**Background**

An appliance brand sells through large retail chains and renegotiates its prices with them every year. It wants a household floor robot that vacuums and mops, with a docking station that empties the robot's dust, washes and dries its mop, and charges it. Owners should handle dust and dirty water only every few weeks or days. The maker is an injection moulder that also assembles small appliances.

**Goals**

- 100,000 sets a year.
- Factory cost of 140 euros a set, falling 3% a year.
- The robot carries 1.1 kg of water and dust, at least 0.8 L of it water.
- It drives at 0.25 m/s or faster and runs for 45 minutes at full power.
- It reaches 4,000 Pa of suction at the fan.
- It crosses 10 mm door sills.
- On carpet, nothing wet comes within 4 mm of the floor.
- The station holds at least 1.8 L of dust and 1.2 L of dirty water.

**Constraints**

- Station with robot: at most 440 mm wide, 500 mm deep and 360 mm high. Whole set: at most 14 kg.
- The robot passes under furniture with 90 mm of clearance and between chair legs 400 mm apart.
- Mains supply 230 V, at most 700 W, through an IEC 60320 C14 inlet. Household safety to IEC 60335; children's fingers must not reach mains parts.
- Indoor use at 5 to 40 °C, with hair, grit, tap water and mild detergent.
- The maker's largest press takes parts up to 450 x 450 mm in plan. It cannot cut gears.
- Assembly is by hand with electric screwdrivers. Nothing may need measuring or adjusting on the line.
- The owner must clear hair and wash the mop without tools.

The designer's answer:

**Loads and room**

1. **Load cases.** I allow 3.5 kg for the robot. With 1.1 kg of payload it weighs 45 N. The hardest moves are backing into the station and crossing a sill. In the station, water and 230 V sit close together.

2. **A flat robot.** It is 350 mm across and 80 mm high. A rotating laser turret would add some 15 mm and break the 90 mm limit, so a camera looks up through a flush window and a depth sensor looks ahead.

**One water supply, and stores above the bay**

3. **Clean water rides on the robot.** A second tank on the station, as wide as the 90 mm waste tank, would make it 490 mm wide against 440. The robot's pump therefore also wets the pad for washing. The price is that the owner refills the robot.

4. **Stores sit over the bay.** Beside it they would break the same width limit. The bay's mouth is 139 mm high, the housings meet at 182 and the lids end at 326.

5. **The robot parks nose out.** Its pad then lies over a tray inside the bay. Nose in, the dirty tray would lie on the open ramp.

**Driving, and staying parked**

6. **Wheel arms.** A motor inboard on the wheel's axis would start at x = 108 and run into the roller's opening, which ends at x = 102.6. I put it 54.5 mm behind the axle, on the arm's own pivot, so its leads hardly move. The spring gives (33 - 14.1) mm x 0.98 N/mm = 18.5 N, or 18.5 x 28.5/54.5 = 9.7 N at the wheel. The arm drops 54.5 x sin 27° = 25 mm.

7. **One spur train for four drives.** Stages of 48/12, 45/12 and 44/12 give 55:1. Wheels and side brushes share the first two gears, and brushed motors suffice. Both choices serve the cost target.

8. **Chocks hold the robot.** A 2 mm step keeps it against the sprung contacts and the dust port's seal without power. On the 4.5° ramp a 65 mm wheel climbs it at 24.7°: 45 N x 0.0325 m x sin 24.7° / 2 = 0.31 N m per wheel. A square 10 mm sill, met at 46°, would ask 0.53 N m. The 6 W motor gives 0.012 x 55 = 0.66 N m before losses. At a 0.8 N m peak the last gear's teeth carry 0.8/0.0176 = 45 N. Over 5.6 mm of face, with a form factor of 0.3, that is 34 MPa, about half of acetal's yield strength of some 65 MPa, acceptable for short peaks.

**Cleaning without wetting the carpet**

9. **One vibrating pad.** Behind the wheels there is room for a pad about 280 mm wide. Two spinning discs in the same segment could be only 77 mm across and would sweep 154 mm.

10. **Cam lift.** Two springs press the pad down with about 3 N. Raised 8 mm, they push with 5.6 N, and the mop weighs about 2.5 N. A cam with 4 mm of throw needs at most 8.1 x 0.004 = 0.032 N m before friction; the gear motor is rated 0.06. At the top the load passes through the shaft, so holding takes no current. A solenoid would draw current for as long as the robot is on carpet.

11. **Other drives.**

| Axis | Needs | Has |
|---|---|---|
| Side brush | 0.05 N m at 136 rpm, 0.7 W | 2 W |
| Roller | 0.06 N m at 1,200 rpm, 7.5 W | 15 W |
| Pad | 5.5 N x 0.6 x 1.5 mm = 5 mN m | 7.6 mN m, from 2 W at 2,500 rpm |
| Scrubber | 15 N allowed | about 40 N with the screw 50% efficient |

The roller's drive rides on a pivoting deck with 6° of float. The wheels and the roller's driven end run in 688 ball bearings, the roller's other end in a 683; the side brushes run plain.

12. **Battery.** Most of the brushed motors work at about half their rated output or less; at 50% efficiency they then draw at most about their rating. So full power is 40 W for the fan, 15 for the roller, 12 for the wheels, 7 for brushes, mop and pump, and about 4 for electronics: 78 W. Four cells would last 29 minutes. Eight give 14.4 V x 5.2 Ah = 75 Wh, or 57 minutes.

**Keeping water and fingers from the mains**

13. **The bay's back wall is the barrier.** The scrubber's motor, screw and rod lie behind it, above the tray's lip. Its arm passes a slot 8.5 mm high, too low for a 12 mm test finger. A child's test finger, 8.6 mm across, is stopped by only 0.1 mm, so that is to be tested. A closed cover must also enclose everything at 230 V behind the wall, leads included, and for its wall the relay, now 1.5 mm above the scrubber's path, must move up beside the inlet. The cover costs one more moulding, and the supply's heat under it is to be tested. Contacts and boards run on an isolated 20 V supply; besides the inlet and that supply, only the blower and its relay get 230 V, and the blower's frame is earthed.

14. **Leads and hoses.** The robot's leads plug in mostly along the board's edges. Those to the rear run beside the bin, and there is slack at arms, deck and mop. In the station, two sensor leads pass a grommet into the suction space. Silicone hoses join tray, pump and waste tank.

**Making**

- Housings, bay liner, inner frame and bag box: flame-retardant PC-ABS, moulded, because they surround or adjoin mains parts. The blower's cap is glass-filled PBT, for its heat.
- Chassis, top shell and bumper: PC-ABS, for knocks. Tanks, ducts, base and bin: ABS, which is cheaper.
- Gears and cam: moulded acetal, since the maker cannot cut gears. Gear cases: PA6.
- Roller core: sawn from an extruded PVC profile. Flat seals and foam filters: die-cut. Pad: felt.
- Moulding asks for draft on deep walls, and slides for side openings. The base, 392 x 392 mm with its drain spigot, is the largest piece in plan and fits the press.
- Bought: motors and their pinions, fan, blower, pumps, dryer, battery, supply, sensors, bearings, pins and screws.

**Assembly and service**

1. Build the gear drives, roller, mop and shells as groups.
2. Fit sensors, caster, wheel arms, springs and hoods to the chassis, then brush drives, roller deck and mop.
3. Add fan, ducts and main board; close with bumper and top shell.
4. From below, fit roller, battery, guard and side brushes. Drop in bin and tank.
5. Fit contacts, scrubber, boards and dryer to the bay liner. Stack frame, housings, bag box and blower on it, then add lids, waste tank, rear cover and base.

Nothing is adjusted: the cam finds its stops by motor current. By hand, the owner pulls off the roller guard, tilts the roller off its square drive, peels off the pad, and lifts out bin, tanks and bag. The battery is behind two screws.

**Check against the brief**

- Station size: met, 400 x 451 x 326 mm, including the inlet's flange, of 440 x 500 x 360.
- Robot: met, 81 mm high at the fill plug and 350 mm wide, for gaps of 90 and 400.
- Mass: met by estimate, 12.5 kg of 14.
- Payload: with 1.1 kg aboard, a sill asks 0.53 N m per wheel; three gear stages at about 95% each leave 0.57 of the motor's 0.66. The climb is to be tested, and a stronger motor fitted if it stalls; the tank's seat and latch are to be tested. Water: met, about 0.95 L against 0.8.
- Speed: met, 87 rpm x 0.204 m / 60 = 0.30 m/s against 0.25.
- Run time: met on paper, 57 minutes against 45; to be tested with an aged pack.
- Suction: met on paper, to be tested. At 18,000 rpm a 50 mm impeller has a tip speed of 47 m/s, and 1.2 x 47² = 2,700 Pa would be its ceiling. The fan therefore runs at 33,000 rpm: 86 m/s and 1.2 x 86² = 8,900 Pa, of which 4,000 Pa is 45%. If 30% of its 40 W reaches the air, it moves 12 W / 4,000 Pa = 3 L/s at that suction.
- Sills: missed for a square 10 mm edge. Skids lift the nose, but with the caster on the sill and the glides, 0.6 mm lower than level, on the floor, the roller guard's front stands at 4 + 10 - 10.6 x 92/191 = 8.9 mm, and its chamfer is only 1 mm. It stands lower still once the caster has rolled off a narrow sill. Two more skids therefore slope from the floor at 10 mm to the guard's underside at 4 mm. The glides then take weight off the wheels, whose grip is to be tested; how the glides and the raised pad cross the sill is still to be worked out, and so is how the parts that hang below the floor cross a narrow one: the battery cover by 1.8 mm, its screw heads by 4.2 mm and the side brushes' hubs by 7 mm.
- Wet parts on carpet: met where the wheels do not sink in. The pad hangs 7 mm up, and 5.4 mm at its rear edge if a full robot leans back on its glides, against 4. Soft pile leaves less and is to be tested.
- Dust and dirty water: met, 2.1 L and nearly 1.5 L against 1.8 and 1.2. How many weeks or days they last is to be tested in homes.
- Mains power: met only if the controller never runs dryer and blower together: 650 W plus about 30 W for charging is 680 W. A blower 3% over its rating would use up the rest, so charging must pause while it runs, and its input is to be measured. The inlet is a C14, as asked.
- Hair and mop without tools: met for roller and pad, missed for the side brushes, each held by a screw, and for the caster, which does not come out by hand. The brush hubs and the caster's stem must snap into place instead and pull out by hand, and so must the caster's roller from its fork. With only 2.9 mm of key in each hub, the snaps' shapes are still to be worked out; their hold is to be tested.
- Press size (longest side 400 mm, on the lower housing, of 450), no cut gears, no adjustment on the line: met.
- Hand assembly: missed with screwdrivers alone. The clean tank's top is welded on a hot plate, and bearings and pins are pressed in. The maker must confirm a welder and presses, or these joints must change.
- IEC 60335: missed without the mains cover. How its wall passes the inlet, 1 mm above the scrubber's path, and how the blower's leads leave it are still to be worked out; with the cover, to be tested.
- Indoor climate, drying, hair and grit in the plain bearings, and detergent on the ABS tanks, which it can crack: to be tested.
- Cost: not costed; quotes must show the 140 euros and the 3% yearly fall before release. Shared gears, brushed motors, ABS and the single clean tank serve it.
- Volume: moulds and line time for 100,000 sets a year are still to be worked out.

Weak spots: the pad motor has only half as much torque again as it needs. Whether the chocks hold an empty robot against the squeezed port seal is to be tested. The drain leaves about 1 mm of water in the tray for the dryer. A raised tyre clears its hood by 0.8 mm.

The model that follows doesn't yet have the mains cover, the snap-in brushes and caster, or a way over the sill for brush hubs, battery cover, glides and pad. The cover holds up release for children's safety, the other two because your targets are missed without them.

design.py (build123d, millimetres) builds the pieces and their assembly, and ends with product, the parts list, where each made piece names the folder of its shop programs. Its other words: bodies: what moves as one, the first standing still; joins: how the copies of a body hold; joints: a tree, each at 0 in the pose drawn; stops: copies that meet at the end of a range; loops: pins that close a linkage; couples: gears, screws, belts and cables; followers: pushed along until they touch; springs: their two ends; cables: drawn only; order: each copy with the way it comes from, and how far; show: about six seconds of the product at work; along: threaded on before the wire is fixed; bends: pressed aside as the other moves; limbs: a latch, tab or flap that bends as part of its piece; yearly: how many are made in a year; spec: the ratings, loads, sizes and flows of such a product; drives: what moves each axis; tools: tool points with their payload. Part 1 of 5:

FILE: design.py
"""Robot vacuum and mop, parked in a station that empties, washes, dries and charges it."""

import functools
import math

from build123d import *


# The robot's pieces are drawn in its own frame: origin on the floor between the drive wheels, y to the rear.
# The station's pieces are drawn from the middle of its front face, on the floor.

DRAFT = 1
SLIGHT = 0.6  # draft on ribs and deep walls
SHUT = 3  # draft where the halves of a mould shut on each other
WALL = 2  # robot mouldings
ROOT = 0.8  # fillet at the foot of ribs and inner walls
PLAY = 0.2  # running clearance between mouldings
BOSS_D, PILOT_D, CLEAR_D, PILOT_DEPTH = 6.4, 2.15, 3.3, 9  # for 2.9 thread-forming screws
SMALL_BOSS_D, SMALL_PILOT_D, SMALL_CLEAR_D, SMALL_DEPTH = 4.6, 1.6, 2.5, 6.6  # for 2.2 thread-forming screws
HEAD_ROOM_D = 7


def climb(run, angle):
    return run * math.tan(math.radians(angle))


def lean(height, draft=DRAFT):
    return climb(abs(height), draft)


def polar(radius, angle, centre=(0, 0)):
    return centre[0] + radius * math.cos(math.radians(angle)), centre[1] + radius * math.sin(math.radians(angle))


def both(*points):
    """Each point and its twin on the left."""
    return [(side * p[0], *p[1:]) for p in points for side in (-1, 1)]


# Spur trains. Each lies along x from its motor, with z = 0 on the motor's face.
BACKLASH, SHIFT = 0.16, 0.3  # in modules
PINION_TEETH = 12
FIRST_TEETH, FIRST_MODULE = 48, 0.5
SECOND_TEETH, SECOND_MODULE = 45, 0.6
OUTPUT_TEETH, OUTPUT_MODULE = 44, 0.8
FIRST_AT = (PINION_TEETH + FIRST_TEETH) * FIRST_MODULE / 2
SECOND_AT = FIRST_AT + (PINION_TEETH + SECOND_TEETH) * SECOND_MODULE / 2
OUTPUT_AT = SECOND_AT + (PINION_TEETH + OUTPUT_TEETH) * OUTPUT_MODULE / 2
CASE_WALL, CASE_RIM = 1.8, 17
CASE_TOP = CASE_RIM + CASE_WALL
CASE_CIRCLES = [(0, 14.5), (OUTPUT_AT, 21)]
CASE_SCREWS = [(21, -14.2), (21, 14.2), (OUTPUT_AT + 21.3, 0)]
PINION_Z = 2.8, 6.8
FIRST_Z = 3.2, 3.6, 6.2, 10.6  # thrust collar, wheel, pinion, end
SECOND_Z = 6.4, 6.8, 10.2, 16.6
OUTPUT_Z = 10.8, 16.4
PIN_D, PIN_L = 2, 16
FIRST_PIN_Z, SECOND_PIN_Z = 0.9, 3
PIMPLE = 1.4  # pin seats outside a cover
JOURNAL_D, SHAFT_D, KEY_AF, SQUARE_AF = 10.4, 8, 6.5, 5.6
AXLE_BEARING = 8, 16, 5, 10.6  # 688: bore, outside, width, inner ring
BEARING_Z = -4
KEY_Z = -6, -12
TRUNNION_D, TRUNNION_L = 8, 6
SLEEVE_D, SLEEVE_L = 28.5, 24.5
MOTOR_370 = 24.4, 30.8, 6.4, 2, 17  # can diameter and length, boss, shaft, between the M3 threads
MOTOR_500 = 32, 19.5, 6.4, 2, 17
MOTOR_385 = 27.7, 38, 10, 2.3, 17
MOTOR_THREAD = 4.2  # deep
SPRING_SEAT_AT, SPRING_SEAT_Y = 28.5, 19.2  # on the wheel case's flank
DROP_LUG = 3.5, 5.1, 18  # from x, to x, to y; presses the drop switch at the end of the arm's fall
BRUSH_EARS = [(-20.5, 0), (OUTPUT_AT + 28.5, 0)]
BRUSH_KEY_Z = 23.2, 27.3

IDLER_TEETH, IDLER_PINION_TEETH, ROLLER_TEETH = 60, 22, 32
IDLER_AT = (PINION_TEETH + IDLER_TEETH) * FIRST_MODULE / 2
ROLLER_AT = IDLER_AT + (IDLER_PINION_TEETH + ROLLER_TEETH) * OUTPUT_MODULE / 2
IDLER_Z = 3.2, 4.6, 7.2, 12
ROLLER_GEAR_Z = 7.8, 11.8
ROLLER_CASE_RIM = 12.4
ROLLER_CASE_CIRCLES = [(0, 14), (IDLER_AT, 18), (ROLLER_AT, 16.1)]
ROLLER_CASE_SCREWS = [(4, -15.7), (4, 15.7), (ROLLER_AT - 10, 17.4)]
ROLLER_PIN_L, ROLLER_PIN_Z = 12, 1.4
ROLLER_SLOPE = 32  # from the roller up to its motor
DECK_LUG_R, DECK_LUG_ANGLES = 26, (35, 65)  # from the roller's axis, from the rear upward

# Drive wheels
WHEEL_X, WHEEL_D, WHEEL_W = 117, 65, 18
HUB_D, HUB_W = 57, 16
TREAD_GROOVES = 20
ARM_X = 127.5  # the gear case's inner face
AXLE_Z = WHEEL_D / 2
WHEEL_DROP = 27  # degrees

# Robot body
ROBOT_R, ROBOT_H = 175, 80
SKIN = 2.2
FLOOR_Z, FLOOR_R, RIM_Z = 10, 166, 21  # the black lower shell
DECK_Z = FLOOR_Z + WALL
SHOULDER = (174.2, 73, 7), (158, 77.5)  # corner with its radius, inner edge
TOP_Z = SHOULDER[1][1]
SPLIT_Y = 12  # seam between bumper and top shell
BUMPER_TRAVEL, BUMPER_INNER_R = 3, 159.6
PANEL_HALF, PANEL_TOP, PANEL_DEPTH = 131, 65, 0.5
FRONT_WINDOW = 70, 31, 7, 41.5, 1  # width, height, corner, middle height, bevel of its seat
SIDE_WINDOW = 55, 21.5, 5, 47.5, 16
WINDOW_GATE = 21, SIDE_WINDOW[3]
SIDE_WINDOW_ANGLE = 75  # from the nose
WELL_R, WELL_Y, WELL_Z = 156, -68, 57  # the recess for the clean tank
UNDER_WELL = WELL_Z - WALL
CAMERA_AT, CAMERA_WINDOW_D = (0, -88), 34
KEYS = both((27, -88))
GRIP_Y = -46, -6  # finger gaps beside the tank
TANK_WALL, TANK_GAP = 1.8, 0.7
TANK_RIM = ROBOT_H - WALL
LATCH_HALF, LATCH_FRONT, LATCH_BACK = 14.5, -64, -43
LATCH_ARM, LATCH_SCREW, LATCH_STOP_Z = (7, -46.5, 1.5), (0, -53), 74.7  # the arm's half width, front face and thickness
PLUG_AT, PLUG_SIZE = (55, -57), (24, 12)
BAFFLE_X, BAFFLE_R = 34, 84

# Chassis layout
STEP_Y, STEP_Z = 74, 19  # the floor rises over the mop
WHEEL_WELL = 104, 150.5, -37, 73
HOOD_LOW, HOOD_TOP, HOOD_WALL = 54.3, 67.6, 1.8
ARM_THRUST = WHEEL_WELL[0] + HOOD_WALL + 0.6, WHEEL_WELL[1] - HOOD_WALL - PLAY  # ends of the ribs that guide the arm between the well's walls
THRUST_RIB = 2, 1.4  # height, thickness
HOOD_TOWER_Y = -30, 35.5
HOOD_SCREWS = [(132, -42), (99.5, 22), (120, 78)]
ARM_SPRING_X, ARM_SPRING = 136, (9, 0.9, 33, 11)  # outside, wire, free length, active coils
DROP_SWITCH, DROP_TERMINAL = (12.8, 6.5, 5.8), 3.5  # length, height, thickness
DROP_SWITCH_AT = 136, 70.4  # its terminals' ends; it lies on the well's floor behind the arm's pivot, lever forward
DROP_SWITCH_Z = DECK_Z + DROP_SWITCH[2] / 2
SHELL_POSTS, SHELL_POST_Z = both((125, -55), (113, 93)), 52
NOSE_TOWERS, NOSE_TOWER_Z = both((33, -136)), 67
BATTERY_AT, BATTERY = (0, -84), (133, 38, 38)
BATTERY_SCREWS, BATTERY_LEAD = [(-20, -111), (20, -57)], (-58, -70)
BOARD_AT, BOARD, BOARD_Z = (0, -101), (160, 54, 1.6), 56
BOARD_POSTS = both((75, -79), (30, -122))
CASTER_AT, CASTER_TRAIL, CASTER_D, CASTER_W = (0, -138), 7, 18, 16
CASTER_WELL_D, CASTER_ROOF, CASTER_BUSH_TOP, FORK_TOP = 41, 28, 36, 24
STEM_D = 4
CLIFF_FRONT, CLIFF_SIDE, CLIFF = both((28, -156.5)), both((143, -63)), (14, 7, 12)
DEPTH_POSTS, DEPTH_Z = both((27.5, -146.5)), 35
BUMPER_SPRING_X, BUMPER_SPRING_Z, BUMPER_SPRING_Y = 43, 30, (-165, -155)
BUMPER_SPRING = 6, 0.45, 15, 6
BUMP_SWITCHES, BUMP_SWITCH_Z = both((138, -80)), 24
FLANK_SENSORS, FLANK_Z = both((156, -46)), 36
REAR_SENSOR = 0, 165
CARPET_AT, CARPET_D = (-45, -52), 14
SPEAKER_AT, SPEAKER_D = (-109, -57), 20
PLATE_X, PLATE_W, PLATE_T, PLATE_SCREW_Y, PLATE_FACE_Y, PLATE_Z = 22, 12, 0.5, 164, 171.5, (22, 32.5)
CLAMP_PITCH, CLAMP_T = 18, 2.1
GLIDES, GLIDE_Z = both((92, 60)), 0.6  # catch the robot when it leans back with a full tank and a lifted mop
SKID_X, SKID_T, SKID_Z, SKID_Y = 53, 1.8, 3.5, (-156, -138, -131, -116)  # lift the nose on a sill until the caster can roll onto it
GUARD_SKID_X, GUARD_SKID_Y = 78, (-60, -43.5, -41.7, -41.5)  # lift the roller's guard onto the sill
SPRUE_AT, SPRUE_D = (SKID_X, sum(SKID_Y[1:3]) / 2), 5  # on a pad at the tip of one skid

# Side brushes
BRUSH_AT, BRUSH_REACH, TUFTS = (104, -98), 70, 5
BRUSH_TRAIN_ANGLE, BRUSH_MOTOR_Z = 42, 33.8
TUFT_PHASE = BRUSH_TRAIN_ANGLE + 4 * 60  # four flats of the hexagon on
BRUSH_HUB_D, BRUSH_HUB_Z, TUFT_ROOT, TUFT_Z = 30, (3, 9.4), 6, 5.2

# Main roller
ROLLER_Y, ROLLER_D, ROLLER_L = -14, 38, 157
ROLLER_Z = ROLLER_D / 2
ROLLER_TUBE, BLADE_T, BLADE_ROOT = (21, 13), 2, 8.5
DECK_HALF, DECK_R, DECK_RIM = 86, 22.5, 7
DECK_TOP = ROLLER_Z + DECK_R
DECK_PIVOT = polar(ROLLER_AT, 180 - ROLLER_SLOPE, (ROLLER_Y, ROLLER_Z))
DECK_SADDLES, SADDLE_Y = (-90, 104), DECK_PIVOT[0] - 2
SADDLE_SCREWS = [(x, SADDLE_Y + side * CLAMP_PITCH / 2) for x in DECK_SADDLES for side in (-1, 1)]
SADDLE_TOP = DECK_PIVOT[1] + TRUNNION_D / 2 + PLAY
DECK_FLOAT = 6  # degrees
DECK_OPENING = -87.5, 102.6, -41, 16
THROAT, THROAT_Y = (30, 22, 38.5), 11.9  # half width, from, to
GUARD_Z, GUARD_LATCH_X, GUARD_CATCH_Z = 4, 55, 17

# Bin, fan and ducts
BIN, BIN_WALL, BIN_TOP = (-80, 80, 17.2, 84), 1.6, 55
BIN_STEP_Y = 71.3
BIN_HOOK_Y, BIN_HOOK_Z = 46, 37
FILTER = -26, 76, 70.6, 78.6
OUTLET = 26, 74, 44, 52.6
PORT_X, PORT_Z, PORT_D, PORT_TUBE_D = -62, 37, 18, 27
PORT_SCREWS = [(PORT_X + 18, 100), (PORT_X - 18, 140)]
MOUTH_Y, SEAL_T, DUCT_END_R = 86.9, 4.5, ROBOT_R - SKIN - 0.9
FAN_AT, FAN_D, FAN_TOP, FAN_INLET_D = (68, 119), 58, 42.4, 26
FAN_SCREWS, FAN_EAR_Z = [polar(33.5, a, FAN_AT) for a in (-10, 115)], 31
VENT_X, VENT_Z = range(66, 103, 6), (27, 42)

# Mop
PAD_R, PAD_Y, PAD_T, PAD_TOP = 160, 77, 3, 2  # drawn at its lower stop: on the floor it rides 1 higher, pressed down by its springs
PLATE_TOP = PAD_TOP + WALL
CARRIER_Z = PLATE_TOP + PLAY, PLATE_TOP + PLAY + WALL
MOP_LIFT, MOP_SWING = 8, 1.5
PAD_POSTS, PAD_POST_Z = [*both((95, 100)), (0, 146)], 8.3
VIBRATOR_AT, VIBRATOR_Z = (0, 103), 13.5
LIFT_POSTS, LIFT_CEILING, LIFT_TOP = both((30, 126)), 28, 38
LIFT_SPRING = 9.4, 0.6, 29, 9
CAM_D, CAM_PIN_D, GEARMOTOR_Z, LIFT_MOTOR_Y = 14, 4, 35, 131
TROUGH_Y, TROUGH_HOLES = 83, range(-100, 101, 40)
PUMP_AT = -96, 98
NOZZLE_AT, SOCKET_AT = (-90, TROUGH_Y), (-102, TROUGH_Y)
SPIGOT_D, SOCKET_DEPTH, PORT_SLEEVE = 7.9, 7, (10.2, 7.3, 5)  # the sleeve's outside, bore and length
SOCKET_FLOOR = WELL_Z - SOCKET_DEPTH
SMALL_NIPPLE, LARGE_NIPPLE, NIPPLE_L = (3, 1.3), (5, 3), 8  # for hoses 2 x 3.5 and 4 x 6

# Station
WIDTH, DEPTH, HEIGHT, CORNER = 400, 270, 326, 16
DEEP = 0.55  # draft on the station's walls
THICK = 3.4  # wall of the station's housings
HEM_Z, SEAM_Z, LID_Z = 1, 182, 320
BAY_HALF, BAY_TOP, BAY_CORNER = 191, 139, 16
UPPER_LEFT = -107
RAMP_FRONT, RAMP_HALF, RAMP_NOSE, RAMP_SLOPE, RAMP_CORNER = -180, 196, 3, 4.5, 24
RIM_HALF, RIM_NOSE, RIM_SLOPE = 184, 4.4, 6.3  # raised edges of the ramp
TRACK_X, TRACK_PITCH = (102, 138), 8
PARK_Y = 28  # the robot's axle
LIGHT_HALF, LIGHT_Z = 75, (133.4, 137.2)
GUIDE_AT, GUIDE_SIZE, GUIDE_FACE = (38, 85), (36, 14), 174.6
CATCH_PAD = 189, 197, -20, -3
WASTE = -199.5, -109.5, 1, 269  # outline of the waste tank's lid
WASTE_X = (WASTE[0] + WASTE[1]) / 2
WASTE_RIM, WASTE_FLANGE = 298, 3
CLASP_W, CLASP_H = 30, 38
SCOOP_Y, SCOOP_W = (100, 180), 18  # finger scoops in both lids
LID_RIBS_Y = 45, 86, 140, 194, 232

# Station layout
LINER_Y, WEB_Y, LINER_BACK = 2.5, 206, 265.3
WEB_BACK = WEB_Y + 3
LINER = 187.6, 3, 136.5  # half width, underside, top
LINER_WALL = 3.1
ROOF_SCREWS, ROOF_BOSS_Z = both((120, 32), (120, 186)), 146
FRAME, FRAME_WALL = (195.8, 21, 205), 4  # half width at the foot, front and back at the top
FRAME_TOP = ROOF_BOSS_Z + FRAME_WALL
HOUSING_SCREWS, HOUSING_BOSS_Z = both((150, 40), (150, 170)), 159
RIBS_X, RIBS_Y, RIB_Z = (-100, 0, 60), (70, 200), 166.6  # housing and frame meet on these ribs
EXHAUST_X, BLOWER_LEAD_X = (62, 174), 182
UPPER_SCREWS = [(-85, 18), (180, 24), (180, 246), (30, 246)]
COVER_HALF, COVER_TOP, COVER_T = 184, 166, 3
COVER_SCREWS = both((173, 121), (173, 66))
INLET_AT, INLET_CUT = (98, 61), (27.5, 32)
TRAY_Y, TRAY_HALF, TRAY_LIP = (100, 202), (124, 152), 17.6
LEDGE_Y, LEDGE_Z = 109, 17.8  # the scrubber's tip slides on it
DRAIN_AT = -100, 13.5
CHOCK_H, LUG_Y = 2, (24, 26.6)
DRYING_Y = range(112, 193, 16)
DRYER_AT, DRYER = (160, 31), (40, 40, 36)
SLOT_Z = 22, 30.5
SCRUB_TRAVEL, SCRUB_W, SCRUB_Z, ROD_Y, LEAD_Y, LEAD = 110, 16, 33, 226, 243, 8
BRACKET_X, BRACKET_T, BRACKET_H, BRACKET_FOOT_Y, BRACKET_SCREW_X = 120.5, 1.5, 42, 216, 131
BRACKET_SCREWS = both(*((BRACKET_SCREW_X, SCRUB_Z + side * 16.5) for side in (-1, 1)))
BRISTLE_H, BRISTLE_PRESS, BAR_T, BAR_Y = 4, 0.75, 3.2, (106, 186)
END_SENSORS = both((SCRUB_TRAVEL, 39.5))
RISER_Y, RISER, ELBOW_D, SPOUT_D, SPOUT_END = 234, (36, 32), 31.9, 28, 198
BAG_INLET_Z = 278
PARTITION_X, PARTITION_TOP = 58, 313
BOX, BOX_Z = (-102.6, 46.4, 4.6, 210.4), 194.4  # the bag's box; the whole upper housing is under suction, and its lid seals it
BOX_SCREWS = [(-60, 16), (20, 16), (-90, 202), (34, 202)]
BAG = -97, 41, 30, 202, 306
BLOWER_AT, BLOWER_Z, BLOWER_L, BLOWER_D = (128, 135), 192, 106, 106
BLOWER_SCREWS = [polar(66, a, BLOWER_AT) for a in (55, 125, 235, 305)]
DECK_SCREWS = [(BLOWER_AT[0], BLOWER_AT[1] + side * 42) for side in (-1, 1)]
FOAM_FILTER, FOAM_LAP = (60, 150, 250), 8  # from y, to y, from z
CONTROL_AT, CONTROL, CONTROL_Y = (10, 94), (92, 64, 1.6), 226
CONTROL_POSTS = [(CONTROL_AT[0] + i * 42, CONTROL_AT[1] + k * 28) for i in (-1, 1) for k in (-1, 1)]
SUPPLY_AT, SUPPLY_Y = (113, 104), 217
SUPPLY_POSTS = [(SUPPLY_AT[0] + i * 47.5, SUPPLY_AT[1] + k * 22) for i in (-1, 1) for k in (-1, 1)]
RELAY_AT, DRAIN_PUMP_AT = (20, 52), (-128, 96)
DRYER_POSTS = [(DRYER_AT[0] + dx, DRYER_AT[1] + 24) for dx in (-14, 2)]
HOSE_NOTCH_X, LEAD_HOLE, LIGHT_LEAD_X = -112, (-14, 246), 51
RELAY_POSTS = [(RELAY_AT[0] + i * 17, RELAY_AT[1]) for i in (-1, 1)]
DRAIN_PUMP_POSTS = [(DRAIN_PUMP_AT[0], DRAIN_PUMP_AT[1] + k * 19) for k in (-1, 1)]
BEACON_AT = 0, 82
CONTACT_W, CONTACT_T, CONTACT_LEAD_Z, CONTACT_SCREW_Z, CONTACT_KNEE_Z, CONTACT_TIP_Z = 8, 0.2, 85, 77, 71, 60
STANDPIPE_AT, STANDPIPE_TOP, LOCATOR_AT = (-138, 224), 308, (WASTE_X, 70)
FLOAT, FLOAT_Z = (38, 16.2, 20), 268
WASTE_BACK, HINGE_AT, CLASP_AT = 253, (264, 321), (7, 321.5)  # (y, z)
FEET = both((165, 10)), both((165, 215))
CATCH_SCREWS, CATCH_Z = [(189.5, y) for y in (-50, -42)], (8, 13.5)


def ramp_z(y):
    return RAMP_NOSE + climb(y - RAMP_FRONT, RAMP_SLOPE)


ROBOT = Location((0, PARK_Y, ramp_z(PARK_Y)), (RAMP_SLOPE, 0, 0))


def parked(*point):
    """Where a point of the robot lies in the station."""
    return tuple((ROBOT * Pos(*point)).position)


PORT_LEVEL = round(parked(PORT_X, 162, PORT_Z)[2], 1)
DOCK_SEAL, DOCK_PRESS = (37, 27, 5), 2  # outside, inside, thickness; squeezed by the parked robot
DOCK = ROBOT * Rot(0, 0, math.degrees(math.asin(-PORT_X / (ROBOT_R + 1.5)))) * Pos(0, ROBOT_R - 0.25 + DOCK_SEAL[2] - DOCK_PRESS, PORT_Z) * Rot(90, 0, 0)  # the boot's end; z toward the robot


# ---------------------------------------------------------------- outlines and features

ALONG_X = Plane.YZ  # outlines in (y, z), heights along +x
ALONG_Y = Plane((0, 0, 0), x_dir=(1, 0, 0), z_dir=(0, -1, 0))  # outlines in (x, z), heights along -y


def facing_up(edges):
    face = Face(Wire(edges))
    return face if face.normal_at().Z > 0 else Face(Wire([e.reversed() for e in reversed(edges)]))


def outline(*corners):
    """A polygon through (x, y), or (x, y, corner radius)."""
    points, runs = [Vector(*c[:2]) for c in corners], []
    for k, (p, c) in enumerate(zip(points, corners)):
        a, b = (points[k - 1] - p).normalized(), (points[(k + 1) % len(points)] - p).normalized()
        radius, half = c[2] if len(c) > 2 else 0, math.radians(a.get_angle(b)) / 2
        back = radius / math.tan(half)
        runs.append((p + a * back, p + (a + b).normalized() * (radius / math.sin(half) - radius), p + b * back) if radius else (p,))
    edges = []
    for run, following in zip(runs, runs[1:] + runs[:1]):
        if len(run) == 3:
            edges.append(Edge.make_three_point_arc(*run))
        if (run[-1] - following[0]).length > 1e-6:
            edges.append(Edge.make_line(run[-1], following[0]))
    return facing_up(edges)


def rect(x0, x1, y0, y1, radius=0):
    (x0, x1), (y0, y1) = sorted((x0, x1)), sorted((y0, y1))
    return outline((x0, y0, radius), (x1, y0, radius), (x1, y1, radius), (x0, y1, radius))


def around(at, width, depth, radius=0):
    return rect(at[0] - width / 2, at[0] + width / 2, at[1] - depth / 2, at[1] + depth / 2, radius)


def hexagon(across, at=(0, 0)):
    return outline(*(polar(across / math.sqrt(3), 60 * k, at) for k in range(6)))


def segment(radius, y, side, corner=0):
    """The part of a circle behind (side 1) or before (side -1) the chord at y."""
    x = math.sqrt(radius**2 - y**2)
    face = facing_up([Edge.make_three_point_arc((x, y), (0, side * radius), (-x, y)), Edge.make_line((-x, y), (x, y))])
    return face.fillet_2d(corner, face.vertices()) if corner else face


def hull(circles, grow=0):
    """The outline round circles (x, radius) that lie along the x axis."""
    circles = [(x, r + grow) for x, r in circles]
    turns = [180, *(math.degrees(math.acos((a[1] - b[1]) / (b[0] - a[0]))) for a, b in zip(circles, circles[1:])), 0]
    on = lambda k, angle: polar(circles[k][1], angle, (circles[k][0], 0))
    last, edges = len(circles) - 1, []
    edges.append(Edge.make_three_point_arc(on(0, turns[1]), on(0, 180), on(0, -turns[1])))
    for side, order in ((-1, range(1, last + 1)), (1, range(last - 1, -1, -1))):
        for k in order:
            enter, leave = (turns[k], turns[k + 1]) if side < 0 else (turns[k + 1], turns[k])
            edges.append(Edge.make_line(on(k + side, side * enter), on(k, side * enter)))
            if k == last:
                edges.append(Edge.make_three_point_arc(on(k, -enter), on(k, 0), on(k, enter)))
            elif k:
                edges.append(Edge.make_three_point_arc(on(k, side * enter), on(k, side * (enter + leave) / 2), on(k, side * leave)))
    return facing_up(edges)


def prism(face, start, end, draft=DRAFT, plane=Plane.XY):
    """The outline at height start, drawn to height end, leaning inward by the draft."""
    rise = Vector(0, 0, abs(end - start))
    solid = Solid.extrude_taper(face, rise, draft) if draft else Solid.extrude(face, rise)
    return (solid if end > start else solid.mirror(Plane.XY)).moved(plane.location * Pos(0, 0, start))


def cone(at, d, start, end, draft=DRAFT, plane=Plane.XY):
    """A round pin, d across at height start."""
    rise = abs(end - start)
    solid = Solid.make_cone(d / 2, d / 2 - lean(rise, draft), rise) if draft else Solid.make_cylinder(d / 2, rise)
    return solid.moved(plane.location * Pos(at[0], at[1], start) * Rot(0 if end > start else 180, 0, 30))


def turned(*profile, arc=360, start=0):
    """A body of revolution about z from corners (r, z)."""
    return Solid.revolve(outline(*profile).moved(Rot(0, 0, start) * Rot(90, 0, 0)), arc, Axis.Z)


def each(things):
    return things if isinstance(things, list) else [things]


def pad(faces, start, end, draft=DRAFT, plane=Plane.XY):
    add([prism(f, start, end, draft, plane) for f in each(faces)])


def pocket(faces, mouth, floor, draft=DRAFT, plane=Plane.XY):
    add([prism(f, mouth, floor, draft, plane) for f in each(faces)], mode=Mode.SUBTRACT)


def boss(points, d, start, end, draft=SLIGHT, plane=Plane.XY):
    """Round bosses, d across at their free end."""
    add([cone(p, d + 2 * lean(end - start, draft), start, end, draft, plane) for p in each(points)])


def bore(points, d, mouth, floor, draft=0, plane=Plane.XY):
    """Round holes, d across at their floor."""
    add([cone(p, d + 2 * lean(floor - mouth, draft), mouth, floor, draft, plane) for p in each(points)], mode=Mode.SUBTRACT)


def cut(solids):
    add(solids, mode=Mode.SUBTRACT)


def block(x0, x1, y0, y1, z0, z1, radius=0):
    return prism(rect(x0, x1, y0, y1, radius), z0, z1, 0)


def edges_at(shape, height, plane=Plane.XY):
    return [e for e in shape.edges() if all(abs(plane.to_local_coords(e @ t).Z - height) < 1e-3 for t in (0, 0.5, 1))]


def rounded(solid, height, radius, plane=Plane.XY):
    """The solid with its edges at that height rounded."""
    return solid.fillet(radius, edges_at(solid, height, plane))


def rounded_below(solid, rim, radius):
    """The solid with all its sharp edges rounded, but those of its rim."""
    top = edges_at(solid, rim)
    sharp = lambda edge, a, b: a.normal_at(edge @ 0.5).get_angle(b.normal_at(edge @ 0.5)) > 10
    return solid.fillet(radius, [e for e in solid.edges() if e not in top and sharp(e, *(f for f in solid.faces() if e in f.edges()))])


def rooted(solid, foot, radius=ROOT):
    """A wall or boss with a fillet round its foot at that height."""
    box = solid.bounding_box()
    floor = block(box.min.X - 5, box.max.X + 5, box.min.Y - 5, box.max.Y + 5, foot, foot - math.copysign(1, box.center().Z - foot))
    standing, rim = solid + floor, edges_at(floor, foot)
    return standing.fillet(radius, [e for e in edges_at(standing, foot) if all((e @ 0.5 - r @ 0.5).length > 1 for r in rim)]) - floor


def pilots(points, top, way, small=False, plane=Plane.XY):
    d, depth = (SMALL_PILOT_D, SMALL_DEPTH) if small else (PILOT_D, PILOT_DEPTH)
    bore(points, d, top, top - way * depth, SLIGHT, plane)


def screw_post(points, foot, top, through=None, small=False, plane=Plane.XY):
    """Screw bosses; tall ones are cored out from the far side of the wall (through) up to their pilot holes."""
    way = math.copysign(1, top - foot)
    boss(points, SMALL_BOSS_D if small else BOSS_D, foot, top, plane=plane)
    pilots(points, top, way, small, plane)
    if through is not None:
        bore(points, 2.4 if small else 3.6, through, top - way * ((SMALL_DEPTH if small else PILOT_DEPTH) + 1.5), SLIGHT, plane)


def screw_well(points, face, seat, thick=WALL, plane=Plane.XY):
    """Cups that sink screw heads from a wall's face down to a seat."""
    way = math.copysign(1, seat - face)
    boss(points, HEAD_ROOM_D + 3.6, face + way * 0.5, seat + way * thick, plane=plane)
    bore(points, HEAD_ROOM_D, face, seat, SLIGHT, plane)
    bore(points, CLEAR_D, seat, seat + way * thick, plane=plane)


def fence(at, width, depth, foot, top, thick=1.5):
    """Four thin walls that hold a small module of that width and depth."""
    pad([around(p, width + 2 * thick, depth + 2 * thick, 1) for p in each(at)], foot, top, SLIGHT)
    pocket([around(p, width + 2 * lean(top - foot, SLIGHT), depth + 2 * lean(top - foot, SLIGHT)) for p in each(at)], top, foot, SLIGHT)


def u_notch(at, d, top):
    """The outline of a notch with a round floor about at, open up to the height top."""
    (x, z), r, flare = at, d / 2, lean(top - at[1], 2)
    arc = Edge.make_three_point_arc((x - r, z), (x, z - math.copysign(r, top - z)), (x + r, z))
    corners = [(x + r, z), (x + r + flare, top), (x - r - flare, top), (x - r, z)]
    return facing_up([arc, *(Edge.make_line(a, b) for a, b in zip(corners, corners[1:]))])


def strip(path, thick, radius):
    """The section of a bent strip; its underside follows the path and the metal lies on the left."""
    points = [Vector(*p) for p in path]
    ways = [(b - a).normalized() for a, b in zip(points, points[1:])]
    under, over = [], []
    for p, a, b in zip(points, ways[:1] + ways, ways + ways[-1:]):
        left, turn = Vector(-a.Y - b.Y, a.X + b.X).normalized(), a.cross(b).Z
        q = p + left * (thick / left.dot(Vector(-a.Y, a.X)))
        radii = (0, 0) if abs(turn) < 1e-6 else (radius + thick, radius) if turn > 0 else (radius, radius + thick)
        under.append((p.X, p.Y, radii[0]))
        over.append((q.X, q.Y, radii[1]))
    return outline(*under, *over[::-1])


def gear_outline(teeth, module, shift, gap_behind=False):
    """Involute teeth of 20 degrees, with a tooth toward +x, or a gap toward -x."""
    angle, pitch = math.radians(20), teeth * module / 2
    base, tip, root = pitch * math.cos(angle), pitch + (1 + shift) * module, pitch - (1.25 - shift) * module
    involute = lambda a: math.tan(a) - a
    half_at_pitch = (math.pi / 2 + 2 * shift * math.tan(angle) - BACKLASH / 2) / teeth
    half = lambda r: math.degrees(half_at_pitch + involute(angle) - involute(math.acos(min(base / r, 1))))
    low, step = max(base, root), 360 / teeth
    flank, edges = (low, (low + tip) / 2, tip), []
    for k in range(teeth):
        middle = k * step + (180 + step / 2 if gap_behind else 0)
        on = lambda r, side, ahead=0: polar(r, middle + ahead + side * half(r))
        edges.append(Edge.make_three_point_arc(*(on(r, -1) for r in flank)))
        edges.append(Edge.make_line(on(tip, -1), on(tip, 1)))
        edges.append(Edge.make_three_point_arc(*(on(r, 1) for r in flank[::-1])))
        foot = [on(low, 1), *([on(root, 1), on(root, -1, step)] if root < low else []), on(low, -1, step)]
        edges += [Edge.make_line(a, b) for a, b in zip(foot, foot[1:])]
    return facing_up(edges)


# ---------------------------------------------------------------- gear trains


def compound_gear(wheel, pinion, levels, pinion_shift=SHIFT):
    collar, face, step, end = levels
    with BuildPart() as gear:
        pad(gear_outline(*wheel, -SHIFT, gap_behind=True), face, step, 0)
        pad(gear_outline(*pinion, pinion_shift), step, end, 0)
        boss((0, 0), 5, face, collar, 0)
        bore((0, 0), PIN_D + 0.12, collar, end)
    return gear.part


def make_first_gear():
    return compound_gear((FIRST_TEETH, FIRST_MODULE), (PINION_TEETH, SECOND_MODULE), FIRST_Z)


def make_second_gear():
    return compound_gear((SECOND_TEETH, SECOND_MODULE), (PINION_TEETH, OUTPUT_MODULE), SECOND_Z)


def make_roller_idler():
    with BuildPart() as gear:
        add(compound_gear((IDLER_TEETH, FIRST_MODULE), (IDLER_PINION_TEETH, OUTPUT_MODULE), IDLER_Z, 0))
        cut(turned((2.9, IDLER_Z[2]), (5.9, IDLER_Z[2]), (6, IDLER_Z[3]), (2.8, IDLER_Z[3])))
    return gear.part


def output_gear(teeth, shift, levels, journal_end, key):
    """A wheel on a hollow shaft that runs in a 688 bearing and in the cover, and ends in a key."""
    low, high = levels
    root = (teeth / 2 - 1.25 + shift) * OUTPUT_MODULE
    shoulder = BEARING_Z + AXLE_BEARING[2]
    with BuildPart() as gear:
        pad(gear_outline(teeth, OUTPUT_MODULE, shift, gap_behind=True), low, high, 0)
        cut(turned((JOURNAL_D / 2 + 0.6, low + 2.6), (root - 2.3, low + 2.6), (root - 2.2, high), (JOURNAL_D / 2 + 0.5, high)))
        boss((0, 0), JOURNAL_D, high, journal_end, 0)
        boss((0, 0), JOURNAL_D, low, shoulder)
        boss((0, 0), SHAFT_D + 0.04, shoulder, KEY_Z[0], 0)
        pad(key, *KEY_Z, SLIGHT)
        bore((0, 0), 5.6, journal_end, shoulder + 1.5, SLIGHT)
        bore((0, 0), 3.6, shoulder + 1.5, shoulder - 2.4, SLIGHT)
        pilots((0, 0), KEY_Z[1], -1)
    return gear.part


def make_wheel_gear():
    return output_gear(OUTPUT_TEETH, -SHIFT, OUTPUT_Z, CASE_TOP + 0.2, hexagon(KEY_AF))


def make_roller_gear():
    return output_gear(ROLLER_TEETH, 0, ROLLER_GEAR_Z, ROLLER_CASE_RIM + CASE_WALL + 0.2, around((0, 0), SQUARE_AF, SQUARE_AF))


def make_brush_gear():
    low, high = OUTPUT_Z
    root = (OUTPUT_TEETH / 2 - 1.25 - SHIFT) * OUTPUT_MODULE
    with BuildPart() as gear:
        pad(gear_outline(OUTPUT_TEETH, OUTPUT_MODULE, -SHIFT, gap_behind=True), low, high, 0)
        cut(turned((JOURNAL_D / 2 + 0.6, low + 2.6), (root - 2.3, low + 2.6), (root - 2.2, high), (JOURNAL_D / 2 + 0.5, high)))
        boss((0, 0), JOURNAL_D, high, CASE_RIM - PLAY, 0)
        boss((0, 0), SHAFT_D - 0.1, high, BRUSH_KEY_Z[0])
        pad(hexagon(KEY_AF), *BRUSH_KEY_Z, SLIGHT)
        bore((0, 0), 4.1, low, CASE_TOP + 1, SLIGHT)  # runs on the case's post
        pilots((0, 0), BRUSH_KEY_Z[1], 1, small=True)
    return gear.part


def gear_case(circles, rim, screws, motor, pins):
    """Floor, wall, screw bosses, the motor's holes, and a seat (x, height, pin's foot) for each pin."""
    with BuildPart() as case:
        pad(hull(circles), rim, 0, SLIGHT)
        pocket(hull(circles, -CASE_WALL + 0.2), rim, CASE_WALL, SLIGHT)
        for place in screws:
            if hull(circles, -2).is_inside(place):
                boss(place, SMALL_BOSS_D - 0.2, CASE_WALL, rim)
            else:
                add(cone(place, SMALL_BOSS_D, rim, 0, SLIGHT) - prism(hull(circles, -0.9), rim, 0, SLIGHT))
        pilots(screws, rim, 1, small=True)
        for x, top, foot in pins:
            boss((x, 0), 5, CASE_WALL, top)
            bore((x, 0), PIN_D - 0.04, top, foot)
        bore((0, 0), motor[2] + 0.1, 0, CASE_WALL)
        bore([(0, side * motor[4] / 2) for side in (-1, 1)], 3.3, 0, CASE_WALL)
    return case.part


def gear_cover(circles, rim, screws, pins):
    """A plate with a lip inside the case's wall, and a seat (x, height, pin's end) for each pin."""
    top = rim + CASE_WALL
    with BuildPart() as cover:
        pad(hull(circles), rim, top)
        boss(screws, SMALL_BOSS_D + 0.8, rim, top, 0)
        inside = circles[0][1] - CASE_WALL
        add(turned((inside - 1.3, rim - 1.2), (inside, rim - 1.2), (inside, rim), (inside - 1.3, rim), arc=140, start=110))
        bore(screws, SMALL_CLEAR_D, rim, top)
        for x, low, end in pins:
            boss((x, 0), 4.6, rim, low)
            if end > top - 1:
                boss((x, 0), 4.6, top, top + PIMPLE)
            bore((x, 0), PIN_D + 0.04, low, end + 0.1)
    return cover.part


TRAIN_FEET = [(FIRST_AT, FIRST_Z[0] - PLAY, FIRST_PIN_Z), (SECOND_AT, SECOND_Z[0] - PLAY, SECOND_PIN_Z)]
TRAIN_HEADS = [(FIRST_AT, FIRST_Z[3] + PLAY, FIRST_PIN_Z + PIN_L), (SECOND_AT, SECOND_Z[3] + PLAY, SECOND_PIN_Z + PIN_L)]


def bearing_housing(x):
    boss((x, 0), AXLE_BEARING[1] + 3.8, 0, BEARING_Z - 1.5)
    bore((x, 0), AXLE_BEARING[1] + 0.1, CASE_WALL, BEARING_Z + 2.9, 5)  # lead-in
    bore((x, 0), AXLE_BEARING[1] - 0.06, BEARING_Z + 2.9, BEARING_Z)
    bore((x, 0), AXLE_BEARING[1] - 2.4, BEARING_Z, BEARING_Z - 1.5)


def journal_and_trunnion(x, rim):
    top = rim + CASE_WALL
    boss((x, 0), JOURNAL_D + 3.2, top, top + PIMPLE + 0.1)
    bore((x, 0), JOURNAL_D + PLAY, rim, top + 0.4)
    boss((0, 0), TRUNNION_D, top, top + TRUNNION_L)
    bore((0, 0), TRUNNION_D - 3.6, top + TRUNNION_L, top, SLIGHT)


def make_wheel_case():
    with BuildPart() as case:
        add(gear_case(CASE_CIRCLES, CASE_RIM, CASE_SCREWS, MOTOR_370, TRAIN_FEET))
        bearing_housing(OUTPUT_AT)
        add(cone((0, 0), SLEEVE_D, 0, -SLEEVE_L, SLIGHT))  # the arm's inner trunnion, round the motor
        pad(around((SLEEVE_D / 2 + 0.5, 0), THRUST_RIB[0] + 1, THRUST_RIB[1]), 0, ARM_THRUST[0] - ARM_X, SLIGHT)
        bore((0, 0), MOTOR_370[0] + 0.3, -SLEEVE_L, 0, SLIGHT)
        for side in (-1, 1):  # spring seats and lugs: the case serves left and right
            x0, x1 = SPRING_SEAT_AT - 7, SPRING_SEAT_AT + 7
            corners = [(x0 + 2.2, 16.6), (x1, 17.9), (x1, SPRING_SEAT_Y + 1.5), (x1 - 1.6, SPRING_SEAT_Y + 1.5), (x1 - 1.6, SPRING_SEAT_Y), (x0 + 2.2, SPRING_SEAT_Y)]
            pad(outline(*((x, side * y) for x, y in corners)), CASE_RIM, 0, SLIGHT)
            pad(rect(*DROP_LUG[:2], side * (CASE_CIRCLES[0][1] - 0.5), side * DROP_LUG[2]), CASE_RIM, 0, SLIGHT)
    return case.part


def make_wheel_cover():
    with BuildPart() as cover:
        add(gear_cover(CASE_CIRCLES, CASE_RIM, CASE_SCREWS, TRAIN_HEADS))
        journal_and_trunnion(OUTPUT_AT, CASE_RIM)
        pad([around((side * (TRUNNION_D / 2 + 0.5), 0), THRUST_RIB[0] + 1, THRUST_RIB[1]) for side in (-1, 1)], CASE_TOP, ARM_THRUST[1] - ARM_X, SLIGHT)
    return cover.part


def make_brush_case():
    with BuildPart() as case:
        add(gear_case(CASE_CIRCLES, CASE_RIM, CASE_SCREWS, MOTOR_500, TRAIN_FEET))
        boss((OUTPUT_AT, 0), 7.4, CASE_WALL, OUTPUT_Z[0] - PLAY)
        boss((OUTPUT_AT, 0), 4, OUTPUT_Z[0] - PLAY, OUTPUT_Z[0] + 2.8, 0)
        bore((OUTPUT_AT, 0), 3.6, 0, OUTPUT_Z[0] - 2, SLIGHT)
    return case.part


def make_brush_cover():
    with BuildPart() as cover:
        add(gear_cover(CASE_CIRCLES, CASE_RIM, CASE_SCREWS, TRAIN_HEADS))
        boss((OUTPUT_AT, 0), SHAFT_D + 4, CASE_TOP, BRUSH_KEY_Z[0] - 0.4)
        bore((OUTPUT_AT, 0), SHAFT_D + 0.1, CASE_RIM, BRUSH_KEY_Z[0], SLIGHT)
        pad([rect(BRUSH_EARS[0][0] - 4, -10, -4, 4, 3), rect(OUTPUT_AT + 16, BRUSH_EARS[1][0] + 4, -4, 4, 3)], CASE_RIM, CASE_TOP, 0)
        bore(BRUSH_EARS, SMALL_CLEAR_D, CASE_RIM, CASE_TOP)
        bore(CASE_SCREWS[-1], SMALL_CLEAR_D, CASE_RIM, CASE_TOP)
    return cover.part


ROLLER_CASE_EARS = [polar(DECK_LUG_R, ROLLER_SLOPE + a, (ROLLER_AT, 0)) for a in DECK_LUG_ANGLES]


def make_roller_case():
    with BuildPart() as case:
        add(gear_case(ROLLER_CASE_CIRCLES, ROLLER_CASE_RIM, ROLLER_CASE_SCREWS, MOTOR_385, [(IDLER_AT, IDLER_Z[0] - PLAY, ROLLER_PIN_Z)]))
        (x0, y0), (x1, y1) = ROLLER_CASE_EARS
        pad(outline((x0 + 3.5, 6), (x0 + 3.5, y0 + 3, 3), (x1 - 3.2, y1 + 3.6, 3), (x1 - 3.2, 6)), CASE_WALL, 0, 0)
        bearing_housing(ROLLER_AT)
        bore(ROLLER_CASE_EARS, SMALL_CLEAR_D, 0, CASE_WALL)
    return case.part


def make_roller_cover():
    with BuildPart() as cover:
        add(gear_cover(ROLLER_CASE_CIRCLES, ROLLER_CASE_RIM, ROLLER_CASE_SCREWS, [(IDLER_AT, IDLER_Z[3] + PLAY, ROLLER_PIN_Z + ROLLER_PIN_L)]))
        journal_and_trunnion(ROLLER_AT, ROLLER_CASE_RIM)
    return cover.part


# ---------------------------------------------------------------- drive wheels

WHEEL_MID = WHEEL_X - ARM_X  # along the gear train's z


@functools.cache
def make_wheel_hub():
    r, half, web = HUB_D / 2, HUB_W / 2, KEY_Z[1] - WHEEL_MID
    with BuildPart() as hub:
        add(turned((0, web - WALL), (r - 2.1, web - WALL, WALL / 2), (r - 2, -half), (r - 0.12, -half), (r, 0), (r - 0.12, half), (r - 2, half), (r - 2.15, web), (0, web)))
        boss((0, 0), 12, web, KEY_Z[0] - WHEEL_MID - 0.1)
        pad([rect(5, r - 1.5, -0.7, 0.7).rotate(Axis.Z, 60 * k) for k in range(6)], web, web + 5, SLIGHT)
        fillet(edges_at(hub, web), ROOT)
        pocket(hexagon(KEY_AF + 0.08), KEY_Z[0] - WHEEL_MID, web, SLIGHT)
        bore((0, 0), CLEAR_D, web - WALL, web)
    return hub.part


def make_tyre():
    r, hub_r, half = WHEEL_D / 2, HUB_D / 2, HUB_W / 2
    with BuildPart() as tyre:
        add(turned((hub_r - 1.2, -WHEEL_W / 2), (r - 0.25, -WHEEL_W / 2, 1), (r, 0), (r - 0.25, WHEEL_W / 2, 1), (hub_r - 1.2, WHEEL_W / 2), (hub_r - 1.2, half), (hub_r - 0.12, half), (hub_r, 0), (hub_r - 0.12, -half), (hub_r - 1.2, -half)))
        for side in (-1, 1):  # staggered cross grooves
            pocket([rect(r - 1.8, r + 1, -2, 2).rotate(Axis.Z, 360 / TREAD_GROOVES * (k + side / 4)) for k in range(TREAD_GROOVES)], side * WHEEL_W / 2, side * 1.2)
    return tyre.part


def make_wheel_hood_right():
    x0, x1, y0, y1 = WHEEL_WELL
    w, spring = HOOD_WALL, (ARM_SPRING_X, OUTPUT_AT - SPRING_SEAT_AT)
    with BuildPart() as hood:
        pad(rect(*WHEEL_WELL, 8), AXLE_Z, HOOD_LOW, SLIGHT)
        tower = rounded(prism(rect(x0 + 0.4, x1 - 0.4, *HOOD_TOWER_Y, 6), HOOD_LOW, HOOD_TOP, SLIGHT), HOOD_TOP, 1.5 * w)
        add(rooted(tower, HOOD_LOW) & prism(rect(*WHEEL_WELL, 8), AXLE_Z, HOOD_TOP + 1, SLIGHT))
        pad([rect(x - 4, x + 4, min(y, y1) - 4, max(y, y0) + 4, 3) if x > x0 else rect(x - 4, x0 + 4, y - 4, y + 4, 3) for x, y in HOOD_SCREWS], AXLE_Z, AXLE_Z + WALL, 0)
        cut(rounded(prism(rect(x0 + w, x1 - w, y0 + w, y1 - w, 8 - w), AXLE_Z, HOOD_LOW - w, SLIGHT), HOOD_LOW - w, w / 2))
        cut(rounded(prism(rect(x0 + w + 0.4, x1 - w - 0.4, HOOD_TOWER_Y[0] + w, HOOD_TOWER_Y[1] - w, 6 - w), HOOD_LOW - 2 * w, HOOD_TOP - w, SLIGHT), HOOD_TOP - w, w / 2))
        bore(HOOD_SCREWS, CLEAR_D, AXLE_Z, AXLE_Z + WALL)
        arm_bearings(1)
        boss(spring, ARM_SPRING[0] + 3, HOOD_TOP - w, HOOD_TOP - w - 2)
        bore(spring, ARM_SPRING[0] + 0.4, HOOD_TOP - w - 2, HOOD_TOP - w)
        pad(rect(ARM_X + 13, x1 - 1.2, -1, 1), HOOD_TOP - w, AXLE_Z + CASE_CIRCLES[1][1], SLIGHT)  # the arm's upper stop
    return hood.part


def make_wheel_hood_left():
    with BuildPart() as hood:
        add(make_wheel_hood_right().mirror(Plane.YZ))
    return hood.part


def arm_bearings(side):
    """The two round seats of a wheel arm, half in the chassis and half in the hood."""
    x0, x1 = WHEEL_WELL[:2]
    bore((OUTPUT_AT, AXLE_Z), SLEEVE_D - 0.2, side * (x0 - 1), side * (x0 + 3), plane=ALONG_X)
    bore((OUTPUT_AT, AXLE_Z), TRUNNION_D + 0.3, side * (x1 - 3), side * (x1 + 1), plane=ALONG_X)


# ---------------------------------------------------------------- robot body


@functools.cache
def skin(inset=0):
    """The robot's white outside, or a copy so far inside it."""
    (corner_r, corner_z, radius), (inner_r, inner_z) = SHOULDER
    slope = (inner_z - corner_z) / (corner_r - inner_r)
    top = lambda r: inner_z + (inner_r - r) * slope - inset * math.hypot(1, slope)
    low = RIM_Z - (1 if inset else 0)
    side = lambda z: ROBOT_R - inset - (ROBOT_R - corner_r) * (z - RIM_Z) / (corner_z - RIM_Z)
    return turned((0, low), (side(low), low), (side(top(corner_r - inset)), top(corner_r - inset), radius - inset), (150, top(150)), (0, top(150)), start=SEAM_ANGLE)


SEAM_ANGLE = 3.4  # inside the gap between bumper and top shell


def facing(angle):
    """Outlines in (across, z), heights outward, at an angle from the nose."""
    return Plane(Rot(0, 0, angle) * ALONG_Y.location)


def window_opening(window, angle, grow=0, reach=ROBOT_R + 3):
    width, height, corner, middle, bevel = window
    grow += lean(reach - ROBOT_R, bevel)
    return prism(around((0, middle), width + 2 * grow, height + 2 * grow, corner + grow), reach, 164, bevel, facing(angle))


def panel_recess(reach=ROBOT_R + 3):
    return block(-PANEL_HALF, PANEL_HALF, -reach, -100, RIM_Z - 1, PANEL_TOP) - skin(PANEL_DEPTH)


def make_bumper():
    with BuildPart() as bumper:
        add(skin())
        cut([panel_recess()])
        cut(skin(SKIN))
        bore((0, 0), 2 * BUMPER_INNER_R, ROBOT_H, PANEL_TOP)
        cut([prism(rect(-200, 200, SPLIT_Y - BUMPER_TRAVEL - 0.9, 200), ROBOT_H, 0, SLIGHT), block(-200, 200, -200, 200, 0, RIM_Z + PLAY)])
        for x, y in NOSE_TOWERS:  # slotted tongues that slide round the top shell's bosses
            add(block(x - 8, x + 8, -ROBOT_R, y + 8, TOP_Z - 2.2, TOP_Z - PLAY, 3) & skin(0.4))
            pocket(rect(x - 3.5, x + 3.5, y - 3.5 - BUMPER_TRAVEL + 0.16, y + 3.5 - 0.16, 3.3), TOP_Z, TOP_Z - 3, 0)
        for side in (-1, 1):
            x = side * BUMPER_SPRING_X
            ribs = [rect(x + dx - 1.05, x + dx + 1.05, -ROBOT_R, BUMPER_SPRING_Y[0] + 0.45) for dx in (-2.2, 2.2)]
            add([prism(rib, TOP_Z - 2, BUMPER_SPRING_Z - 4, 0.55) & skin(1) for rib in ribs])  # spring seats
            x, y = side * BUMP_SWITCHES[1][0], BUMP_SWITCHES[1][1]
            add(prism(rect(x - 1.1, x + 1.1, -120, y - 2), TOP_Z, BUMP_SWITCH_Z + 5, 0.55) & skin(1))  # flag of the bump switch
        cut([window_opening(FRONT_WINDOW, 0), *(window_opening(SIDE_WINDOW, side * SIDE_WINDOW_ANGLE) for side in (-1, 1))])
    return bumper.part


def make_front_window():
    width, height, corner, middle, _ = FRONT_WINDOW
    with BuildPart() as window:
        add(window_opening(FRONT_WINDOW, 0, -0.05) & skin(0.2))
        cut(block(-50, 50, -166.5, -150, 0, 80))
        pocket(around((0, middle), width - 4, height - 4, corner - 1.5), ROBOT_R + 1, 168.5, 8, ALONG_Y)
    return window.part


def make_side_window():
    with BuildPart() as window:
        add(window_opening(SIDE_WINDOW, 0, -0.05) & skin(0.3))
        cut(skin(SKIN))
        boss(WINDOW_GATE, 3, ROBOT_R - 3.5, ROBOT_R - 5.5, 5, ALONG_Y)  # gate pad
    return window.part


def rear_openings(reach=ROBOT_R + 3):
    """Receiver window, exhaust slots and emptying port."""
    slots = [prism(rect(x - 1.6, x + 1.6, *VENT_Z, 1.2), -reach, -130, 0, ALONG_Y) for x in VENT_X]
    return [window_opening(SIDE_WINDOW, 180, reach=reach), *slots, cone((PORT_X, PORT_Z), PORT_TUBE_D - 3, -reach, -150, 0, ALONG_Y)]


def before_seam():
    return prism(rect(-200, 200, -200, SPLIT_Y + 0.3), ROBOT_H, 0, SLIGHT)

def make_top_shell():
    outer_r = SHOULDER[1][0]
    with BuildPart() as shell:
        add(skin())
        cut(skin(SKIN))
        cut([before_seam(), cone((0, 0), 2 * (outer_r - 1), PANEL_TOP, ROBOT_H + 1, 0)])
        cut(rear_openings())
        pocket([rect(x - PLATE_W / 2 - 0.7, x + PLATE_W / 2 + 0.7, 165, 180) for x in (-PLATE_X, PLATE_X)], RIM_Z, PLATE_Z[1] + 1)
        add(rounded(prism(segment(outer_r, WELL_Y - WALL, 1), TOP_Z, UNDER_WELL), UNDER_WELL, WALL))
        fillet([e for e in shell.edges() if e.length > outer_r and PANEL_TOP < (p := e @ 0.5).Z < TOP_Z - 1 and abs(math.hypot(p.X, p.Y) - outer_r) < 1], WALL / 2)  # under the shoulder
        add(turned((0, TOP_Z), (outer_r, TOP_Z), (outer_r - 0.04, ROBOT_H, 1.5), (0, ROBOT_H), start=90) & block(-200, 200, -200, WELL_Y, 0, 100))  # front deck
        add(rooted(prism(rect(-150, 150, WELL_Y - WALL, WELL_Y), TOP_Z, TOP_Z - WALL), TOP_Z) & cone((0, 0), 2 * WELL_R, PANEL_TOP, ROBOT_H, 0))  # under the deck
        cut(rounded(prism(segment(WELL_R, WELL_Y, 1), TOP_Z, WELL_Z), WELL_Z, WALL / 2))
        pocket([rect(side * 140, side * 165, *GRIP_Y) for side in (-1, 1)], TOP_Z, TOP_Z - 7)
        pocket(rect(BIN[0] - 0.5, BIN[1] + 0.5, BIN[2] - 0.5, BIN[3] + 0.5, 5), WELL_Z, UNDER_WELL, 0)
        pocket(around((PORT_X, BIN[3]), PORT_SEAL[0][0] + 2, 2 * SEAL_T + 1.4, 1.5), WELL_Z, UNDER_WELL, 0)  # the bin's seal passes here
        pocket([rect(side * (WHEEL_WELL[0] - 0.3), side * (WHEEL_WELL[1] + 0.3), HOOD_TOWER_Y[0] - 0.7, HOOD_TOWER_Y[1] + 0.7, 6) for side in (-1, 1)], WELL_Z, UNDER_WELL, 0)
        screw_well(SHELL_POSTS, WELL_Z, SHELL_POST_Z + WALL)
        screw_post(NOSE_TOWERS, TOP_Z, NOSE_TOWER_Z)
        bore(LATCH_SCREW, SMALL_CLEAR_D, WELL_Z, UNDER_WELL)
        pad([around((side * (LATCH_ARM[0] + 0.8), LATCH_SCREW[1]), 1.4, 8) for side in (-1, 1)], WELL_Z, WELL_Z + WALL, 0)  # keep the latch square
        pad(rect(-1, 1, WELL_Y - 0.5, LATCH_FRONT + 1), WELL_Z, LATCH_STOP_Z, SLIGHT)  # and stop its head
        bore(CAMERA_AT, CAMERA_WINDOW_D, ROBOT_H, ROBOT_H - 1.2)
        bore(CAMERA_AT, 14, ROBOT_H, TOP_Z)
        screw_post(CAMERA_SCREWS, TOP_Z, CAMERA_Z, small=True)
        bore(KEYS, 7, ROBOT_H, ROBOT_H - 0.3)  # touch keys
        water_socket(SOCKET_AT, WELL_Z, WALL, SMALL_NIPPLE)
    return shell.part


CAMERA_SCREWS, CAMERA_Z = both((11, CAMERA_AT[1])), 71


def water_socket(at, face, thick, nipple, plane=Plane.XY):
    """A cup for a spigot, with the seat of a sealing sleeve in it and a hose nipple under it."""
    floor, (outside, inside) = face - SOCKET_DEPTH, nipple
    boss(at, PORT_SLEEVE[0] + 3.4, face - thick, floor - 1.8, plane=plane)
    boss(at, outside, floor - 1.8, floor - 1.8 - NIPPLE_L, plane=plane)
    bore(at, PORT_SLEEVE[0] + 0.04, face, floor, SLIGHT, plane)
    bore(at, inside, floor, floor - 1.8 - NIPPLE_L, SLIGHT, plane)


def spigot(at, face, plane=Plane.XY, root=0):
    tip = face - SOCKET_DEPTH + 0.8
    boss(at, SPIGOT_D, face + root, tip + 0.6, plane=plane)
    add(cone(at, SPIGOT_D, tip + 0.6, tip, 40, plane))


def make_port_sleeve():
    outside, inside, length = PORT_SLEEVE
    r, flare = inside / 2, lean(length, SLIGHT)
    with BuildPart() as sleeve:
        add(turned((r, 0), (outside / 2, 0), (outside / 2 + flare, length), (r + 0.6, length), (r + flare, length - 0.8)))
    return sleeve.part


def make_camera_window():
    with BuildPart() as window:
        add(turned((0, 0), (CAMERA_WINDOW_D / 2 - 0.1, 0), (CAMERA_WINDOW_D / 2 - 0.1, 1.3, 0.4), (0, 1.3)))
    return window.part


def gearmotor_cradle(x, y, head, low):
    """Ribs that bed an N20 gear motor whose face is at y, stops before its head and behind its tail, and the bosses of its clamp."""
    pad(rect(x - 4, x + 4, y - head - 1.9, y - head + 0.05), RIM_Z, low, SLIGHT)
    pad(rect(x - 4, x + 4, y + 23.95, y + 25.9), RIM_Z, GEARMOTOR_Z - 2, SLIGHT)
    pad([rect(x - 8, x + 8, y + dy - 1, y + dy + 1) for dy in (3.5, 21)], RIM_Z, GEARMOTOR_Z + 2, SLIGHT)
    pocket([rect(x - 6.15, x + 6.15, y + dy - 2, y + dy + 2) for dy in (3.5, 21)], GEARMOTOR_Z + 2, GEARMOTOR_Z - 5, SLIGHT)
    screw_post([(x + side * CLAMP_PITCH / 2, y + 12) for side in (-1, 1)], RIM_Z, GEARMOTOR_Z + 5, STEP_Z, small=True)


def brush_train(side):
    way = Vector(side * math.cos(math.radians(BRUSH_TRAIN_ANGLE)), math.sin(math.radians(BRUSH_TRAIN_ANGLE)))
    return Plane(Vector(side * BRUSH_AT[0], BRUSH_AT[1], BRUSH_MOTOR_Z) - way * OUTPUT_AT, x_dir=way, z_dir=(0, 0, -1)).location


def brush_ears():
    return [tuple((brush_train(side) * Pos(*ear)).position)[:2] for side in (-1, 1) for ear in BRUSH_EARS]


ARM_FLANK = math.radians(WHEEL_DROP) + math.asin((CASE_CIRCLES[1][1] - CASE_CIRCLES[0][1]) / OUTPUT_AT)
ARM_STOP_Y = OUTPUT_AT - ((AXLE_Z - DECK_Z) * math.cos(ARM_FLANK) - CASE_CIRCLES[0][1]) / math.sin(ARM_FLANK)  # the floor's edge stops the arm
